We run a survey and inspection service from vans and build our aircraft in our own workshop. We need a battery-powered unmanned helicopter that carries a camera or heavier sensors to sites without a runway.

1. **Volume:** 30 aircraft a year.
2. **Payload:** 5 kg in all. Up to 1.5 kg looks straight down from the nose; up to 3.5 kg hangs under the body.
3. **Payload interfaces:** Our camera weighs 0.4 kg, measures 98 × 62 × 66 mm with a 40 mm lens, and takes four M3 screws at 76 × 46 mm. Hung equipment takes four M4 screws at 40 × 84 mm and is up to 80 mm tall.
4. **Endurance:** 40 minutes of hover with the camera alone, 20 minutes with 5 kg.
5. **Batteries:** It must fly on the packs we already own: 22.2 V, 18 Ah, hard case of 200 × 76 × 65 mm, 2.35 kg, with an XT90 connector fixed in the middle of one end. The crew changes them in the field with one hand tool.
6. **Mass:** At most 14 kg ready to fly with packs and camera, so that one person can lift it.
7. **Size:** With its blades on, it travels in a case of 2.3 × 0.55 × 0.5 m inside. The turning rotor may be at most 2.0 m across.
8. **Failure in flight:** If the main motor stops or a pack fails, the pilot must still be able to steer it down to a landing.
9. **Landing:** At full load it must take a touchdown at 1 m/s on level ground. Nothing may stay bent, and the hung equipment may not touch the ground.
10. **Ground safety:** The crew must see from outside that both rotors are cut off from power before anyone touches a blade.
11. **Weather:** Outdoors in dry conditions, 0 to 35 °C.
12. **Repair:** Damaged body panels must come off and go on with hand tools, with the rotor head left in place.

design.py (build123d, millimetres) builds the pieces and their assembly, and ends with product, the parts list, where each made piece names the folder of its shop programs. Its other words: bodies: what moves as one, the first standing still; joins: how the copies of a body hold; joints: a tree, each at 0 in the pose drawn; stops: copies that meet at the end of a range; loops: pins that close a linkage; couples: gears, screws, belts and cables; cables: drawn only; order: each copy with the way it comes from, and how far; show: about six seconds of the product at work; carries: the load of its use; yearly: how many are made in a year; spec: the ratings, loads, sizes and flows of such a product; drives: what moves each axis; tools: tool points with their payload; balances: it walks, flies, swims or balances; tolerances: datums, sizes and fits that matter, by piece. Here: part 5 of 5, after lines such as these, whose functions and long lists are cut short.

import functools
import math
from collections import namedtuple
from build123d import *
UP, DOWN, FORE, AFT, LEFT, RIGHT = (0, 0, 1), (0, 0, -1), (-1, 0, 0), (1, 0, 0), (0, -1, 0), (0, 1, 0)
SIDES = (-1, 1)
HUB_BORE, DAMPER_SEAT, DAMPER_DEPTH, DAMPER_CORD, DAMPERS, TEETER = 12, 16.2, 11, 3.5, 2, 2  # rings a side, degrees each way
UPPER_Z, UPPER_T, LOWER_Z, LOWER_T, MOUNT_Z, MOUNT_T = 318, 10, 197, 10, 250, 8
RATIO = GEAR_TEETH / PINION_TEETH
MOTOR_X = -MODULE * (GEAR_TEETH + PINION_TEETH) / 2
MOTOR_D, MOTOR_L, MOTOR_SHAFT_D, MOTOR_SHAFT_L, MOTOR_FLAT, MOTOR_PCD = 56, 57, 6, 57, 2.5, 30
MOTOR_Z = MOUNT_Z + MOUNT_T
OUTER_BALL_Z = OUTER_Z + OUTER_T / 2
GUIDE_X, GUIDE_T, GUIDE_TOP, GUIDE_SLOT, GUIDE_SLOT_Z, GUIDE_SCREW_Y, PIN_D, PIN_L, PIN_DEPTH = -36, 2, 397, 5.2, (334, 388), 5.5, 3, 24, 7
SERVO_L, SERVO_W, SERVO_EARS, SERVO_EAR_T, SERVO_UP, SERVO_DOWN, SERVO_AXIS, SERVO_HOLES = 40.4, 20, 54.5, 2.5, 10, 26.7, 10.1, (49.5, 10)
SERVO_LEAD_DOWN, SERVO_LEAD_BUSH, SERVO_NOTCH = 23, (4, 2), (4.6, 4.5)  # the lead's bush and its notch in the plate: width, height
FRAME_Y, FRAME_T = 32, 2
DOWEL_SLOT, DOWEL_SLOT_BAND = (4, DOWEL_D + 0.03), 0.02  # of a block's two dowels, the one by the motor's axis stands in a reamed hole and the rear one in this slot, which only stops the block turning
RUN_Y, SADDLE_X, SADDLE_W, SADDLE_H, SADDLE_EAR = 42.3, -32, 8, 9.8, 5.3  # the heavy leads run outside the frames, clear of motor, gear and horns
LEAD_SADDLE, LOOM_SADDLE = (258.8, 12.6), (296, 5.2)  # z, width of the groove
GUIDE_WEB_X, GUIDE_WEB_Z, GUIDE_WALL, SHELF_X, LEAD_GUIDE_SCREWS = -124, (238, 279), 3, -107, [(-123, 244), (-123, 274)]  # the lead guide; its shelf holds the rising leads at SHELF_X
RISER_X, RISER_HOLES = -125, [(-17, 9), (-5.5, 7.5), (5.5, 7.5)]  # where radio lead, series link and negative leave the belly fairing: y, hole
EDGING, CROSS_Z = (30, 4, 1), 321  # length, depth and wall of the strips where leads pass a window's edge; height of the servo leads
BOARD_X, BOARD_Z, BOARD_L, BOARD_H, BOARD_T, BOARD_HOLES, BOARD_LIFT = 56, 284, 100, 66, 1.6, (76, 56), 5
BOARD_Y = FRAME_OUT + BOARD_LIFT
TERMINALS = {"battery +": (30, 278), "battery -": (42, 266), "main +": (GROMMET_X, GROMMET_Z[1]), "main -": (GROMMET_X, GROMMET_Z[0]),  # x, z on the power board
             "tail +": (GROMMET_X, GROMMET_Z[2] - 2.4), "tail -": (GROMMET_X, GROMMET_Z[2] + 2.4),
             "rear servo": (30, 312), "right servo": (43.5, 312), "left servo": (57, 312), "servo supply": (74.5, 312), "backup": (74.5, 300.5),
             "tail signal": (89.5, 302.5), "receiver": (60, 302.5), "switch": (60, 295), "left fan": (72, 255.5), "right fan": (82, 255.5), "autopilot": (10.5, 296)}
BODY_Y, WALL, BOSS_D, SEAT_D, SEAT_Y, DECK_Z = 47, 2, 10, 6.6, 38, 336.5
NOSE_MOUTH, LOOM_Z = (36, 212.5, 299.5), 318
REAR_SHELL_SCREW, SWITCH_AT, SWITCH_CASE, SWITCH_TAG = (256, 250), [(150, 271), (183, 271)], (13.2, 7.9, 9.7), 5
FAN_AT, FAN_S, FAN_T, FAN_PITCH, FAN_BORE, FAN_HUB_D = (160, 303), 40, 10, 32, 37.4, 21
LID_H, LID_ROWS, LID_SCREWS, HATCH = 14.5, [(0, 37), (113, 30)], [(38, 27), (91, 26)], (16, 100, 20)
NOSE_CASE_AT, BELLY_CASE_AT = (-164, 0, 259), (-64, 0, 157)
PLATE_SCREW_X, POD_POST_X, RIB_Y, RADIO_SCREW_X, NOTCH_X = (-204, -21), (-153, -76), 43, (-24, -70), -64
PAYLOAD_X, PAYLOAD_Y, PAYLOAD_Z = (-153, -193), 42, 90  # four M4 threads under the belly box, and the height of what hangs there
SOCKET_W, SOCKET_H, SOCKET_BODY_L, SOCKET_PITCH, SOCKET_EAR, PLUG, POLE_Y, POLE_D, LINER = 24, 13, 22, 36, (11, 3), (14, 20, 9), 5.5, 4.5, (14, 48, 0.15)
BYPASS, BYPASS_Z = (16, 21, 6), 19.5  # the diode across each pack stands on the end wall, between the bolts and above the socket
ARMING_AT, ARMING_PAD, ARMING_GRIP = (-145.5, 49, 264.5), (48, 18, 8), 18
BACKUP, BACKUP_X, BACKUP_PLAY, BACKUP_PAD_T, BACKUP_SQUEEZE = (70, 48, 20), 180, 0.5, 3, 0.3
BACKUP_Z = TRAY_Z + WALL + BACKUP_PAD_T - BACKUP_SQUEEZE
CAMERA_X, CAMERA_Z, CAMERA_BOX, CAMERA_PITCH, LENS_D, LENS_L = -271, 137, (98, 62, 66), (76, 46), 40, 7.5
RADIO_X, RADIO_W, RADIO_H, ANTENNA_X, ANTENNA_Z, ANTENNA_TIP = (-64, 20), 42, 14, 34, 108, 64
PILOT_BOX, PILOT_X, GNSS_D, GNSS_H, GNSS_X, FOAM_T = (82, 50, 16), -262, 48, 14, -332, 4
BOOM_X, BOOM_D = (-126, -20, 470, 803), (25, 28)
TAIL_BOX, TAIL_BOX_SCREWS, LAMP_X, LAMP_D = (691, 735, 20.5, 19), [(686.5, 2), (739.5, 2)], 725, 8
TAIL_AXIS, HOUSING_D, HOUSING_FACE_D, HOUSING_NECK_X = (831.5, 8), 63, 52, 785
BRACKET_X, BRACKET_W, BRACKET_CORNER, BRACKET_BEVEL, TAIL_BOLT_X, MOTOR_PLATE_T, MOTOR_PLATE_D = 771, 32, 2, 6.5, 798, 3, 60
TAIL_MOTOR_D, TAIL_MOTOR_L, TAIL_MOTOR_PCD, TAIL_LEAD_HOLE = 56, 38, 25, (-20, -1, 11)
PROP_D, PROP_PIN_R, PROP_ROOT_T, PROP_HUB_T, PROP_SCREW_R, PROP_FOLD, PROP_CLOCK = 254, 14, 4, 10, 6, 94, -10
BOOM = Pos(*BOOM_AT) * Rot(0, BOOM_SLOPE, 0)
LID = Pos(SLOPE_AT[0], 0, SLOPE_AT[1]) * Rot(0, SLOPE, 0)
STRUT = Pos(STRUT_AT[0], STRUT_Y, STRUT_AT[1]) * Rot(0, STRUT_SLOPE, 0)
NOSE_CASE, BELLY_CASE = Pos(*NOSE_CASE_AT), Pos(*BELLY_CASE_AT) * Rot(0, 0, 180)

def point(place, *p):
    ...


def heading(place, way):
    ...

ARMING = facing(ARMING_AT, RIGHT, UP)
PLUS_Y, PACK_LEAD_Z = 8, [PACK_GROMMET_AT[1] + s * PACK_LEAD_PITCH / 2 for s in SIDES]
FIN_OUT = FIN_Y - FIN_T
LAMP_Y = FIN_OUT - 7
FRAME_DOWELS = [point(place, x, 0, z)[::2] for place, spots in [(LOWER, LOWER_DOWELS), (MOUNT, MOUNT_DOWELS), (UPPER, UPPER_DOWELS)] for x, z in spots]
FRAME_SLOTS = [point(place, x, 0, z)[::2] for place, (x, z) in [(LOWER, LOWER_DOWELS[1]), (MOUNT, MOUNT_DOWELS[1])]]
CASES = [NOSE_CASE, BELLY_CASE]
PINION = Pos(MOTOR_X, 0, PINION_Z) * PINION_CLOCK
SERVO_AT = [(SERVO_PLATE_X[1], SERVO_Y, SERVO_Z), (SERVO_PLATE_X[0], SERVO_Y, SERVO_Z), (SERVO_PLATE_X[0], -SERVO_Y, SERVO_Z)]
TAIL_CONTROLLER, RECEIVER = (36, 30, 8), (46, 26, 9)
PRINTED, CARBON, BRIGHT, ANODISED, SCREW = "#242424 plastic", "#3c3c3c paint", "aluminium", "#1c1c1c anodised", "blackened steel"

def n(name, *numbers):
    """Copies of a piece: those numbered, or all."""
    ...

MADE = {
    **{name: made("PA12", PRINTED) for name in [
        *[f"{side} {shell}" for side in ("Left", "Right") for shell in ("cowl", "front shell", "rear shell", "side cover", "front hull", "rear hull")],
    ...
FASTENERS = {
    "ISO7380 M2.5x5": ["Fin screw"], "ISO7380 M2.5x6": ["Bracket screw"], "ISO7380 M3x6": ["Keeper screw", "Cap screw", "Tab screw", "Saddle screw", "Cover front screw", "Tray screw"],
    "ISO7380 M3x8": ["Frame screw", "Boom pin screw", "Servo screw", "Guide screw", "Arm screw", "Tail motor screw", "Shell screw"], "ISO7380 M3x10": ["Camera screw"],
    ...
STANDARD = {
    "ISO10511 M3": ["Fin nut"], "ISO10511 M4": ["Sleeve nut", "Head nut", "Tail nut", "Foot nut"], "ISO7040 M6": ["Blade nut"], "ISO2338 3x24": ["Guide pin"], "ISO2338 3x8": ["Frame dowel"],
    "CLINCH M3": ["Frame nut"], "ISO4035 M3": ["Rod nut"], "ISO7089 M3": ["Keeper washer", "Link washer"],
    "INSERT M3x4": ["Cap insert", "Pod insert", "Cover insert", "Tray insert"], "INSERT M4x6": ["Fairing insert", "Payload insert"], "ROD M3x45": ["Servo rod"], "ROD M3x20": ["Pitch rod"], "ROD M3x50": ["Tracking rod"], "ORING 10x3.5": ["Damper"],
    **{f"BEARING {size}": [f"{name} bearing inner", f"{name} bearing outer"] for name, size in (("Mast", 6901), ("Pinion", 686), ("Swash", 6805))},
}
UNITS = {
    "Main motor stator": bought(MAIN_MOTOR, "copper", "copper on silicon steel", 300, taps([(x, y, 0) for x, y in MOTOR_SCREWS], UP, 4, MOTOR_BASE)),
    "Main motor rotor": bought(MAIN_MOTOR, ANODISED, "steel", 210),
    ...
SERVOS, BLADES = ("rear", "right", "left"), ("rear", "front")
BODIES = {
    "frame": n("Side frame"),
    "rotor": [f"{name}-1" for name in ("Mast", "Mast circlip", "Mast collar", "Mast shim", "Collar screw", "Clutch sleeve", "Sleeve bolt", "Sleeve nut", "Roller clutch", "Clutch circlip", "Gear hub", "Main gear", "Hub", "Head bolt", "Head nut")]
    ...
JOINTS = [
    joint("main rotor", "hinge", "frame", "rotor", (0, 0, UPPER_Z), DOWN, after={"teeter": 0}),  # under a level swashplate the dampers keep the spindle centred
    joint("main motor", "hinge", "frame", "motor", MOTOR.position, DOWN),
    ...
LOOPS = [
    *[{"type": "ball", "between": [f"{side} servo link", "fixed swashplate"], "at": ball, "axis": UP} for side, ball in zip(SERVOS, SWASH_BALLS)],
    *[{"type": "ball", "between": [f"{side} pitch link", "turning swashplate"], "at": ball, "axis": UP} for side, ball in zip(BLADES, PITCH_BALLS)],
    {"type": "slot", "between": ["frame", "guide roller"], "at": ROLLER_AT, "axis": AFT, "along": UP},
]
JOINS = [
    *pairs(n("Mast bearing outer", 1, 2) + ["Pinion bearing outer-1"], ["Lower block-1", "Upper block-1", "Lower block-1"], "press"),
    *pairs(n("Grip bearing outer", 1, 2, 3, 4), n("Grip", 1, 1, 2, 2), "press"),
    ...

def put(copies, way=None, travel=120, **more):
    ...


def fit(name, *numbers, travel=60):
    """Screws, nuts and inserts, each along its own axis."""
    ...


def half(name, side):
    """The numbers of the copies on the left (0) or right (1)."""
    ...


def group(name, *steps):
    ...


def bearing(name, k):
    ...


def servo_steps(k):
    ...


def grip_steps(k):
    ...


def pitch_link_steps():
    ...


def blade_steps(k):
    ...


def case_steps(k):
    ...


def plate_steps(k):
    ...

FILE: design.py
def pack_steps(k):
    out, four = heading(CASES[k - 1], FORE), range(4 * k - 3, 4 * k + 1)
    return [put(f"Battery pack-{k}", out, 240),
            group(f"cap {k}", put(f"Battery cap-{k}"), *fit("Cap insert", *four), *fit("Cap key", 2 * k - 1, 2 * k), *fit("Key screw", *four), *fit("Pack pad", 2 * k - 1, 2 * k)),
            put(f"@cap {k}", out), *fit("Cap screw", *four)]

def shell_steps(side):
    name, way, k = ("Left", "Right")[side], (LEFT, RIGHT)[side], side + 1
    switch = [put(["Arming switch-1", "Backup switch-1"], LEFT), *fit("Switch nut")] * side
    return [group(f"{name} front", put(f"{name} front shell-1"), *fit("Cover insert", *half("Cover insert", side))), put(f"@{name} front", way),
            group(f"{name} rear", put(f"{name} rear shell-1"), put([f"Fan frame-{k}", f"Fan rotor-{k}"], way), put(f"Fan grille-{k}", way), *fit("Fan screw", *half("Fan screw", side)), *switch),
            put(f"@{name} rear", way), put(f"{name} front hull-1", way), put(f"{name} rear hull-1", way), *fit("Shell screw", *half("Shell screw", side)),
            put(f"{name} side cover-1", way), *fit("Cover front screw", *half("Cover front screw", side)), *fit("Cover rear screw", *half("Cover rear screw", side))]


BOOM_AFT = heading(BOOM, AFT)
ORDER = [
    put("Side frame-2"), *fit("Frame nut", *half("Frame nut", 1)), *fit("Lead grommet", 3, 4, 5), put("Edging-2", path=[(0, 0, -10), (0, 30, 0)]),
    group("lower block", put("Lower block-1"), put(bearing("Mast", 1), UP), put(bearing("Pinion", 1), UP)), put("@lower block", LEFT),
    put(n("Cross bar", 1, 2, 3, 4, 5) + n("Boom clamp") + ["Bulkhead-1", "Lead guide-1"], LEFT),
    group("gear", put("Gear hub-1"), put("Roller clutch-1", UP), put("Main gear-1", UP), *fit("Gear screw"), put("Clutch sleeve-1", UP), put("Clutch circlip-1", DOWN)), put("@gear", LEFT),
    group("motor", put("Motor mount-1"), put(["Main motor stator-1", "Main motor rotor-1"], UP), *fit("Motor screw", travel=80), put("Pinion-1", DOWN), put("Pinion set screw-1", heading(PINION, FORE))),
    put("@motor", path=[(0, 0, 7), (-4, 0, 0), (0, -120, 0)]), *fit("Pack grommet"), put("Edging-3", path=[(0, 0, 10), (0, 30, 0)]),
    group("front servos", put("Servo plate-1"), *servo_steps(2), *servo_steps(3)), put("@front servos", LEFT),
    group("rear servo", put("Servo plate-2"), *servo_steps(1)), put("@rear servo", LEFT),
    group("upper block", put("Upper block-1"), put(bearing("Mast", 2), DOWN), put("Swash guide-1", FORE), *fit("Guide screw"), put("Mast shim-1", DOWN), put("Mast collar-1", DOWN)), put("@upper block", UP),
    *fit("Frame dowel", *half("Frame dowel", 1)), *fit("Frame screw", *half("Frame screw", 1)), *fit("Bar screw", *half("Bar screw", 1)), *fit("Lead guide screw", *half("Lead guide screw", 1)),
    put("Mast-1", UP, 240), put("Mast circlip-1", DOWN), put("Collar screw-1", LEFT), put("Sleeve bolt-1", RIGHT), put("Sleeve nut-1", LEFT),
    put(n("Frame post"), LEFT), group("left frame", put("Side frame-1"), *fit("Frame nut", *half("Frame nut", 0)), *fit("Lead grommet", 1, 2), put("Edging-1", path=[(0, 0, 10), (0, -30, 0)])), put("@left frame", LEFT),
    *fit("Frame dowel", *half("Frame dowel", 0)), *fit("Frame screw", *half("Frame screw", 0)), *fit("Bar screw", *half("Bar screw", 0)), *fit("Lead guide screw", *half("Lead guide screw", 0)),
    group("swashplate", put("Swash outer ring-1"), put(bearing("Swash", 1), DOWN), *fit("Keeper washer"), *fit("Keeper screw"),
          put("Swash inner ring-1", UP), put("Swash circlip-1", DOWN), put(["Swash race-1", "Swash ball-1"], UP)),
    put("Guide roller-1", path=[(0, 0, GUIDE_SLOT_Z[1] - OUTER_BALL_Z), (-30, 0, 0)]), put("@swashplate", UP), put("Guide pin-1", FORE), *fit("Ball screw", 4, 5, 6),
    group("head", put("Hub-1"), put("Spindle-1", AFT), *grip_steps(1), *grip_steps(2)), put("@head", UP), put("Head bolt-1", FORE), put("Head nut-1", AFT), *pitch_link_steps(),
    group("tail", put("Boom-1"), put("Boom bush-1", heading(BOOM, FORE)), put("Tail clamp-1", LEFT), put("Tail clamp cap-1", RIGHT), put("Fin-1", LEFT), *fit("Fin bolt"), *fit("Fin nut"),
          group("tail box", put("Tail box-1"), put("Tail controller-1", RIGHT), put("Tail lamp-1", heading(BOOM, DOWN))), put("@tail box", LEFT),
          group("strut", put("Strut socket-1"), put("Strut-1", heading(STRUT, AFT)), put("Tail foot-1", heading(STRUT, AFT))), put("@strut", LEFT), *fit("Fin screw"),
          group("tail drive", put("Motor plate-1"), put(["Tail motor stator-1", "Tail motor rotor-1"], RIGHT), *fit("Tail motor screw"), put("Tail bracket-1", LEFT), *fit("Bracket screw")),
          put("@tail drive", BOOM_AFT), put("Tail sleeve-1", BOOM_AFT), put("Tail housing-1", LEFT), put("Tail bolt-1", LEFT), put("Tail nut-1", RIGHT),
          put(["Propeller hub-1", *n("Propeller blade")], RIGHT), *fit("Propeller screw")),
    put("@tail", BOOM_AFT, 160), put("Boom pin screw-1", heading(BOOM, DOWN)), *fit("Pinch screw"),
    group("backup", put("Backup tray-1"), *fit("Tray insert"), put("Backup pad-1", UP), put("Backup battery-1", UP), put(n("Backup strap"), UP)), put("@backup", DOWN), *fit("Tray screw"),
    group("legs", put("Bow-1"), put(n("Main foot"), DOWN), *fit("Foot bolt"), *fit("Foot nut")), put("@legs", DOWN), *fit("Bow screw"),
    group("belly", *case_steps(2), *fit("Payload insert"), *fit("Liner", 5, 6, travel=100), *plate_steps(3), group("fairing", put("Belly fairing-1"), *fit("Fairing insert")), put("@fairing", FORE),
          *fit("Fairing sleeve", travel=260), *fit("End strap", 3, 4, travel=260), *fit("Fairing screw", travel=260)),
    put("@belly", DOWN, 220), *fit("Hanger screw", 5, 6, 7, 8, travel=100), put("Liner-3", path=[(0, 0, -15), (40, 0, 0), (0, 0, -85)]), *fit("Liner", 4, travel=100),
    group("belly floor", put("Box plate-4"), put("Radio-1", DOWN), *fit("Radio screw"), put(["Antenna elbow-1", "Antenna whip-1"], AFT)), put("@belly floor", DOWN), *fit("Plate screw", 13, 14, 15, 16),
    put("Left cowl-1", LEFT), put("Right cowl-1", RIGHT), put("Rear cowl-1", AFT), *fit("Tab screw"), *fit("Lap screw"), put("Cowl lid-1", AFT, 160), *fit("Cowl screw", travel=30), *fit("Lid screw", 1, 2, travel=30),
    *fit("Board spacer"), put("Main controller-1", LEFT), put("Power board-1", RIGHT), *fit("Board screw"), *fit("Lead saddle"), put("Loom saddle-1", RIGHT), *fit("Saddle screw"),
    *shell_steps(0), put("Hull tie-1", RIGHT), *shell_steps(1), *fit("Hull screw"),
    group("rear lid", put("Rear lid-1"), put("Receiver-1", heading(LID, DOWN))), put("@rear lid", heading(LID, UP), 40), *fit("Lid screw", 3, 4, 5, 6, travel=30),
    group("nose", *case_steps(1), *plate_steps(2), put(n("Cross bar", 6, 7), DOWN), *fit("Hanger screw", 1, 2, 3, 4, travel=100), *fit("Liner", 1, 2, travel=100),
          *plate_steps(1), put("Nose collar-1", AFT), *fit("Nose screw"), put("Arming socket-1", RIGHT), *fit("Arming screw")),
    put("@nose", FORE), *fit("Nose sleeve", travel=280), *fit("End strap", 1, 2, travel=260), *fit("Nose bolt", travel=260),
    group("pod", put("Pod tray-1"), *fit("Pod insert"), put(["Autopilot pad-1", "Satellite receiver-1"], UP), put("Autopilot-1", UP)), *fit("Pod post"), put("@pod", UP), *fit("Post screw"),
    put("Pod arm-1", LEFT), put("Pod arm-2", RIGHT), *fit("Pod arm screw"), put("Pod lid-1", UP), *fit("Pod screw"),
    group("payload", put("Chin box-1"), put("Camera-1", UP), *fit("Camera screw")), put("@payload", DOWN), *fit("Chin screw"),
    *pack_steps(1), *pack_steps(2), *blade_steps(1), *blade_steps(2), put("Arming plug-1", RIGHT),
]


def lead(d, colour, *corners):
    """A cable from corner to corner, each rounded to a little over three diameters."""
    spots = [Vector(p) for p in corners]
    ways = [(b - a).normalized() for a, b in zip(spots, spots[1:])]
    through, radius = [(spots[0], ways[0])], 3.3 * d
    for spot, a, b in zip(spots[1:], ways, ways[1:]):
        if a.get_angle(b) < 0.5:
            continue
        half = math.radians(a.get_angle(b)) / 2
        crown = spot + (b - a).normalized() * radius * (1 / math.cos(half) - 1)
        through += [(spot - a * radius * math.tan(half), a), (crown, (a + b).normalized()), (spot + b * radius * math.tan(half), b)]
    return {"d": d, "finish": f"{colour} rubber", "through": [["frame", tuple(p), tuple(way)] for p, way in through + [(spots[-1], ways[-1])]]}


def terminal(name, y, dx=0, dz=0):
    return TERMINALS[name][0] + dx, y, TERMINALS[name][1] + dz


def plugged(name, y):
    """From a height over the power board straight down into a plug."""
    return terminal(name, y), terminal(name, BOARD_TOP)


def tag(switch, side, back=0, dz=0):
    x, z = SWITCH_AT[switch]
    return x + 2.35 * side, BODY_Y - WALL - SWITCH_CASE[2] - SWITCH_TAG - back, z + dz


def riser(y, low, high):
    """Up through the fairing's deck, between the cross bars and through the lead guide's shelf."""
    return (RISER_X, y, low), (RISER_X, y, 204), (SHELF_X, y, 229), (SHELF_X, y, high)


def in_boom(*corners):
    return [point(BOOM, *p) for p in corners]


BOARD_TOP, BOOM_MOUTH, PLUS_Z, MINUS_Z = BOARD_Y + BOARD_T, BOOM_X[0] - 8, LEAD_SADDLE[0] + 3.8, LEAD_SADDLE[0] - 3.8
NOSE_POLE, BELLY_POLE = point(NOSE_CASE, 2, 0, 0), point(BELLY_CASE, 2, 0, 0)
TAIL_CONTROLLER_Y, PILOT_AFT, LEAD_X = FIN_OUT - TAIL_BOX[3] + WALL + TAIL_CONTROLLER[2], PILOT_X + PILOT_BOX[0] / 2, NOSE_CASE_AT[0] + NOTCH_X
SERVO_LEADS = [(x + SERVO_LEAD_DOWN, y, z + SERVO_AXIS + SERVO_LEAD_BUSH[1]) for x, y, z in SERVO_AT]
ARMING_POLES = [point(ARMING, s * POLE_Y, 0, SOCKET_EAR[1] - SOCKET_BODY_L) for s in SIDES]
PHASE_Z, TAIL_LEAD_X, BACKUP_TOP = MOTOR_Z + 7, TAIL_AXIS[0] + TAIL_LEAD_HOLE[0], BACKUP_Z + BACKUP[2]

# Rails. 44.4 V: two 6S packs in series, each with an 80 A fuse, 24 A in hover and 85 A peak; 10 AWG through the arming plug to the power board, and through its shunt to the main controller;
# 16 AWG and a 20 A fuse to the tail controller. Pulling the arming plug cuts this rail, and with it both drives. It goes in last, when caps and covers are shut.
# A diode across each pack, cathode to plus and ahead of the arming plug, carries the tail's current past a pack that fails open. The main controller stops its motor below 33 V; the tail controller has its cut-off switched off.
# 7.4 V 12 A, 30 A peak: to the three servos, which take 4.7 A at rated torque and 15 A at most, from the main controller's supply, set to 7.8 V, or else from the backup battery.
# Each of the two comes in through its own pair of diodes, so that a short in one leaves the other, and on four cores of 18 AWG and four contacts of 10 A; each servo has a 10 A plug.
# All five plugs are latched and keyed, and face the right cover. The backup battery charges through a 1 A fuse; the backup switch only signals to its change-over.
# 5 V 1 A for flight: from a 100 V converter on the packs, or else from a standby converter on the servo rail, so that it can autorotate without the packs; each has its own fuse and diode.
# It feeds autopilot, satellite receiver, arming gate and, through a fuse, the receiver.
# 5 V 3 A for accessories, with no path into the flight rail: from a second converter with its own fuse and surge limiter, and through one fuse each to fans, lamp, and radio with camera, whose feed the loom passes on.
# The main controller drives the main motor by three 12 AWG phases, the tail controller the tail motor by three of 18 AWG; neither motor has a brake or an encoder.
# The autopilot's loom carries both 5 V rails, pack voltage and current, the radio control signal, three servo pulses and both throttles.
# The arming switch, its two poles in parallel, opens both throttles; the servos stay powered.
CABLES = [
    lead(5, "red", (NOSE_POLE[0], POLE_Y, NOSE_POLE[2]), (ARMING_AT[0], POLE_Y, NOSE_POLE[2]), ARMING_POLES[0]),
    lead(5, "red", ARMING_POLES[1], (ARMING_AT[0], PLUS_Y, ARMING_POLES[1][2]), (-112, PLUS_Y, PACK_LEAD_Z[1]), (-97, RUN_Y, PACK_LEAD_Z[1]), (-45, RUN_Y, PLUS_Z), (-3, RUN_Y, PLUS_Z), (14, 47.5, 267), terminal("battery +", BOARD_TOP + 2.5)),
    lead(5, "black", (BELLY_POLE[0], POLE_Y, BELLY_POLE[2]), *riser(POLE_Y, BELLY_POLE[2], PACK_LEAD_Z[0]), (-99, RUN_Y, PACK_LEAD_Z[0]), (-45, RUN_Y, MINUS_Z), (-3, RUN_Y, MINUS_Z), (20, 48.5, 257), terminal("battery -", BOARD_TOP + 2.5)),
    lead(5, "black", (NOSE_POLE[0], -POLE_Y, NOSE_POLE[2]), *riser(-POLE_Y, BELLY_POLE[2], NOSE_POLE[2])[::-1], (BELLY_POLE[0], -POLE_Y, BELLY_POLE[2])),
    *[lead(2.4, colour, *[point(case, x, s * POLE_Y, z) for x, z in ((2, 4.5), (15, 4.5), (15, BYPASS_Z + 2), (BYPASS[2], BYPASS_Z + 2))])  # loops that let the socket float
      for case in CASES for s, colour in ((1, "red"), (-1, "black"))],
    *[lead(5, colour, terminal(name, BOARD_Y), terminal(name, -BOARD_Y)) for name, colour in (("main +", "red"), ("main -", "black"))],
    *[lead(4, "black", (34 + 9 * k, -47, BOARD_Z - 18), (28 + 3 * k, -47, z), (14, -47, z), (-2, -RUN_Y, z), (x + 19, -RUN_Y, z), (x, -RUN_Y, PHASE_Z), (x, -math.sqrt((MOTOR_D / 2 - 1) ** 2 - (x - MOTOR_X) ** 2), PHASE_Z))
      for k, (x, z) in enumerate((-60 - 9 * j, LEAD_SADDLE[0] + 4.2 * (1 - j)) for j in range(3))],
    *[lead(3, colour, terminal(name, BOARD_Y), terminal(name, 18), (124, 4, 290 + 4 * s), *in_boom((BOOM_MOUTH - 8, 2, 2 * s), (701, 2, 2 * s), (701, TAIL_CONTROLLER_Y, 2 * s))) for name, colour, s in (("tail +", "red", -1), ("tail -", "black", 1))],
    lead(2, "white", *plugged("tail signal", 53)[::-1], (111, 41.5, 302.5), (135, 40, 302.5), (138, 12, 292), *in_boom((BOOM_MOUTH - 6, 6, 0), (707, 6, 0), (707, TAIL_CONTROLLER_Y, 0))),
    *[lead(2.4, "black", *in_boom((724, TAIL_CONTROLLER_Y, 2.8 * k), (724, y, 2.8 * k), (770, y, z), (TAIL_LEAD_X + dx, y, z), (TAIL_LEAD_X + dx, BRACKET_W / 2 + MOTOR_PLATE_T, z)))
      for k, y, z, dx in ((-1, -3, 5.8, 1.5), (0, 3, 5.8, -1.5), (1, 0, 8.2, 0))],
    lead(1.5, "white", *in_boom((LAMP_X, LAMP_Y, 3 - TAIL_BOX[2]), (LAMP_X, LAMP_Y, -10), (LAMP_X - 4, TAIL_CONTROLLER_Y, -6))),
    lead(2.2, "orange", SERVO_LEADS[0], (*SERVO_LEADS[0][:2], 326), (44, 14, 326), (44, 26, CROSS_Z), (44, 62, CROSS_Z), *plugged("rear servo", 62)),
    lead(2.2, "orange", SERVO_LEADS[1], (*SERVO_LEADS[1][:2], CROSS_Z), (30, 65, CROSS_Z), *plugged("right servo", 65)),
    lead(2.2, "orange", SERVO_LEADS[2], (*SERVO_LEADS[2][:2], 314), (30, 10, 314), (37, 24, CROSS_Z), (37, 65, CROSS_Z), *plugged("left servo", 65)),
    lead(4, "orange", (55, -BOARD_Y, 305), (55, -22, 305), (58, 0, 313), (49, 24, CROSS_Z), (49, 64, CROSS_Z), *plugged("servo supply", 64)),  # with the main throttle
    lead(4, "red", (152, 20, BACKUP_TOP), (152, 20, 240), (138, 40.5, 260), (113, 40.5, 260), (92, 52, 264), (74.5, 63, 280), *plugged("backup", 63)),
    *[lead(1.6, "white", tag(1, s), tag(1, s, 9), (*tag(1, s, 9)[:2], BACKUP_TOP)) for s in SIDES],
    lead(2, "white", *plugged("receiver", 54)[::-1], (72, 54, 287), (98, 50, 287), (112, 41.5, 288), (134, 40, 290), (143, 24, 296), (152, 10, 306), point(LID, 45, 0, -16), point(LID, 45, 0, LID_H - WALL - RECEIVER[2])),
    lead(1.6, "red", *plugged("left fan", 54)[::-1], (98, 49, 253), (112, 40.5, 251), (132, 40, 251), (133, 22, 251), (136, -18, 270), (FAN_AT[0], -24, FAN_AT[1]), (FAN_AT[0], -BODY_Y, FAN_AT[1])),
    lead(1.6, "red", *plugged("right fan", 51)[::-1], (98, 47, 255.5), (112, 40.5, 254), (135, 40, 254), (136, 24, 254), (138, 18, 284), (FAN_AT[0] - 6, 24, FAN_AT[1] - 4), (FAN_AT[0] - 6, BODY_Y, FAN_AT[1] - 4)),
    lead(1.6, "white", *plugged("switch", 51)[::-1], (70, 51, 282), (98, 48, 282), (112, 41, 282), (133, 40, 281), (134, 22, 276), tag(0, -1, 8.5, 2.4), tag(0, -1, 0, 2.4)),  # both cores
    lead(5, "black", terminal("autopilot", BOARD_TOP + 2.5), terminal("autopilot", RUN_Y, -16), (-84, RUN_Y, LOOM_SADDLE[0]), (-112, 2.5, LOOM_Z), (PILOT_AFT, 2.5, LOOM_Z)),
    lead(3, "black", (RADIO_X[0], 0, ANTENNA_Z), (-77, 0, ANTENNA_Z), (-79, 0, 130), *riser(RISER_HOLES[0][0], 153, 280), (SHELF_X, -3, LOOM_Z), (PILOT_AFT, -3, LOOM_Z)),
    lead(1.3, "white", (RADIO_X[1], 0, ANTENNA_Z), (ANTENNA_X, 0, ANTENNA_Z)),  # core of the antenna's plug
    lead(3, "black", (LEAD_X, CAMERA_BOX[1] / 2, 180), (LEAD_X, 40.95, 180), (LEAD_X, 40.95, 324), (LEAD_X + 24, 22, 324), (LEAD_X + 24, 7, 321), (PILOT_AFT, 7, 321)),
    lead(2.5, "black", (GNSS_X + GNSS_D / 4, -0.43 * GNSS_D, 319), (GNSS_X + 20, -29, 319), (PILOT_AFT + 14, -29, 323), (PILOT_AFT + 14, 0, 323), (PILOT_AFT, 0, 323)),
]
# Rear, right and left horn, and the teeter that follows: full collective, full cyclic on top of it both ways and to the side, then both ways again at lowest collective
FLIGHT = [(0, 0, 0, 0), (23, 23, 23, 0), (54, 11, 11, TEETER), (0, 35, 35, TEETER), (23, 47, 3, 0), (15, -19, -19, -TEETER), (-31, 4, 4, -TEETER), (0, 0, 0, 0)]

product = {
    "name": "Unmanned helicopter",
    "yearly": 30,
    "pieces": {**{name: {"folder": name.lower().replace(" ", "_"), **piece} for name, piece in MADE.items()},
               **{name: {"bought": size, "finish": "zinc steel" if name in ("Arm screw", "Link screw") else SCREW} for size, names in FASTENERS.items() for name in names},
               **{name: {"bought": size} for size, names in STANDARD.items() for name in names}, **UNITS},
    "bodies": BODIES,
    "joins": JOINS,
    "joints": JOINTS,
    "stops": [{"joint": "teeter", "at": s * TEETER, "between": ["Damper spacer-1", "Hub-1"]} for s in SIDES],
    "loops": LOOPS,
    "couples": [{"follows": "main motor", "drive": "main rotor", "ratio": -RATIO, "between": ["Pinion-1", "Main gear-1"]}],
    # 330 rpm/V gives 0.029 N m an ampere: 60 A steady and 80 A at the controller's limit, through 9.2 to 1. The tail motor gives 0.025 N m an ampere: 12 A and 24 A.
    # Hover at 1150 rpm, or 72% throttle, takes 7.6 degrees, 7 N m and 1.05 kW: 41 minutes; with 5 kg it takes 12.3 N m. Full packs could turn the rotor at 1810 rpm at most.
    # The tail gives 7 N at 6700 rpm and 22 N at 12000, against 18 N at peak torque; its tips pass 51 mm above the ground.
    "drives": [{"joint": "main rotor", "by": ["Main motor stator-1", "Main motor rotor-1"], "rated": 15, "peak": 20, "speed": 8100},
               {"joint": "tail rotor", "by": ["Tail motor stator-1", "Tail motor rotor-1"], "rated": 0.3, "peak": 0.6, "speed": 72000},
               *[{"joint": f"{side} servo", "by": [f"Servo case-{k}", f"Servo horn-{k}"], "rated": 1.1, "peak": 3.2, "speed": 600} for k, side in enumerate(SERVOS, 1)],
               *[{"joint": f"{side} fan", "by": [f"Fan frame-{k}", f"Fan rotor-{k}"], "rated": 0.0005, "peak": 0.001, "speed": 36000} for k, side in enumerate(("left", "right"), 1)]],
    # The payload of 5 kg is shared between two places, so that the centre of gravity stays 10 to 12 mm ahead of the mast:
    # the chin box flies with 1.5 kg at most, and each kilogram in it asks 2.3 kg on the four M4 threads under the belly box.
    "tools": [{"on": "Chin box-1", "at": (CAMERA_X, 0, CAMERA_Z), "payload_kg": 1.5},
              {"on": "Battery case-2", "at": (BELLY_CASE_AT[0] - sum(PAYLOAD_X) / 2, 0, PAYLOAD_Z), "payload_kg": 3.5}],
    "carries": [{"on": ["Chin box-1"], "newtons": 49}, {"on": ["Battery case-2"], "newtons": 49}],
    # A side frame is gauged from its face and the dowel holes of lower and upper block; its slots are as wide as their round ends.
    "tolerances": {"Side frame": {"datums": [(BOARD_X, MOUNT_Z, 0), *[(*FRAME_DOWELS[k], FRAME_T / 2) for k in (0, -1)]],
                                  "features": [{"at": (x + DOWEL_SLOT[0] / 2, z, FRAME_T / 2), "size": [-DOWEL_SLOT_BAND, DOWEL_SLOT_BAND]} for x, z in FRAME_SLOTS]}},
    "balances": True,
    "cables": CABLES,
    "order": ORDER,
    "show": [{"move": {"lower tail blade": PROP_FOLD, "upper tail blade": PROP_FOLD}, "seconds": 0.7},
             *[{"move": {"main rotor": 180 * k, "tail rotor": 810 * k, **dict(zip([f"{side} servo" for side in SERVOS], horns)), "teeter": teeter}, "seconds": 0.8, "steady": True}
               for k, (*horns, teeter) in enumerate(FLIGHT, 1)]],
    "spec": {"grams": 12400, "size": [2040, None, 449], "volts": 44.4, "watts": 1050, "run_hours": 0.67},
}
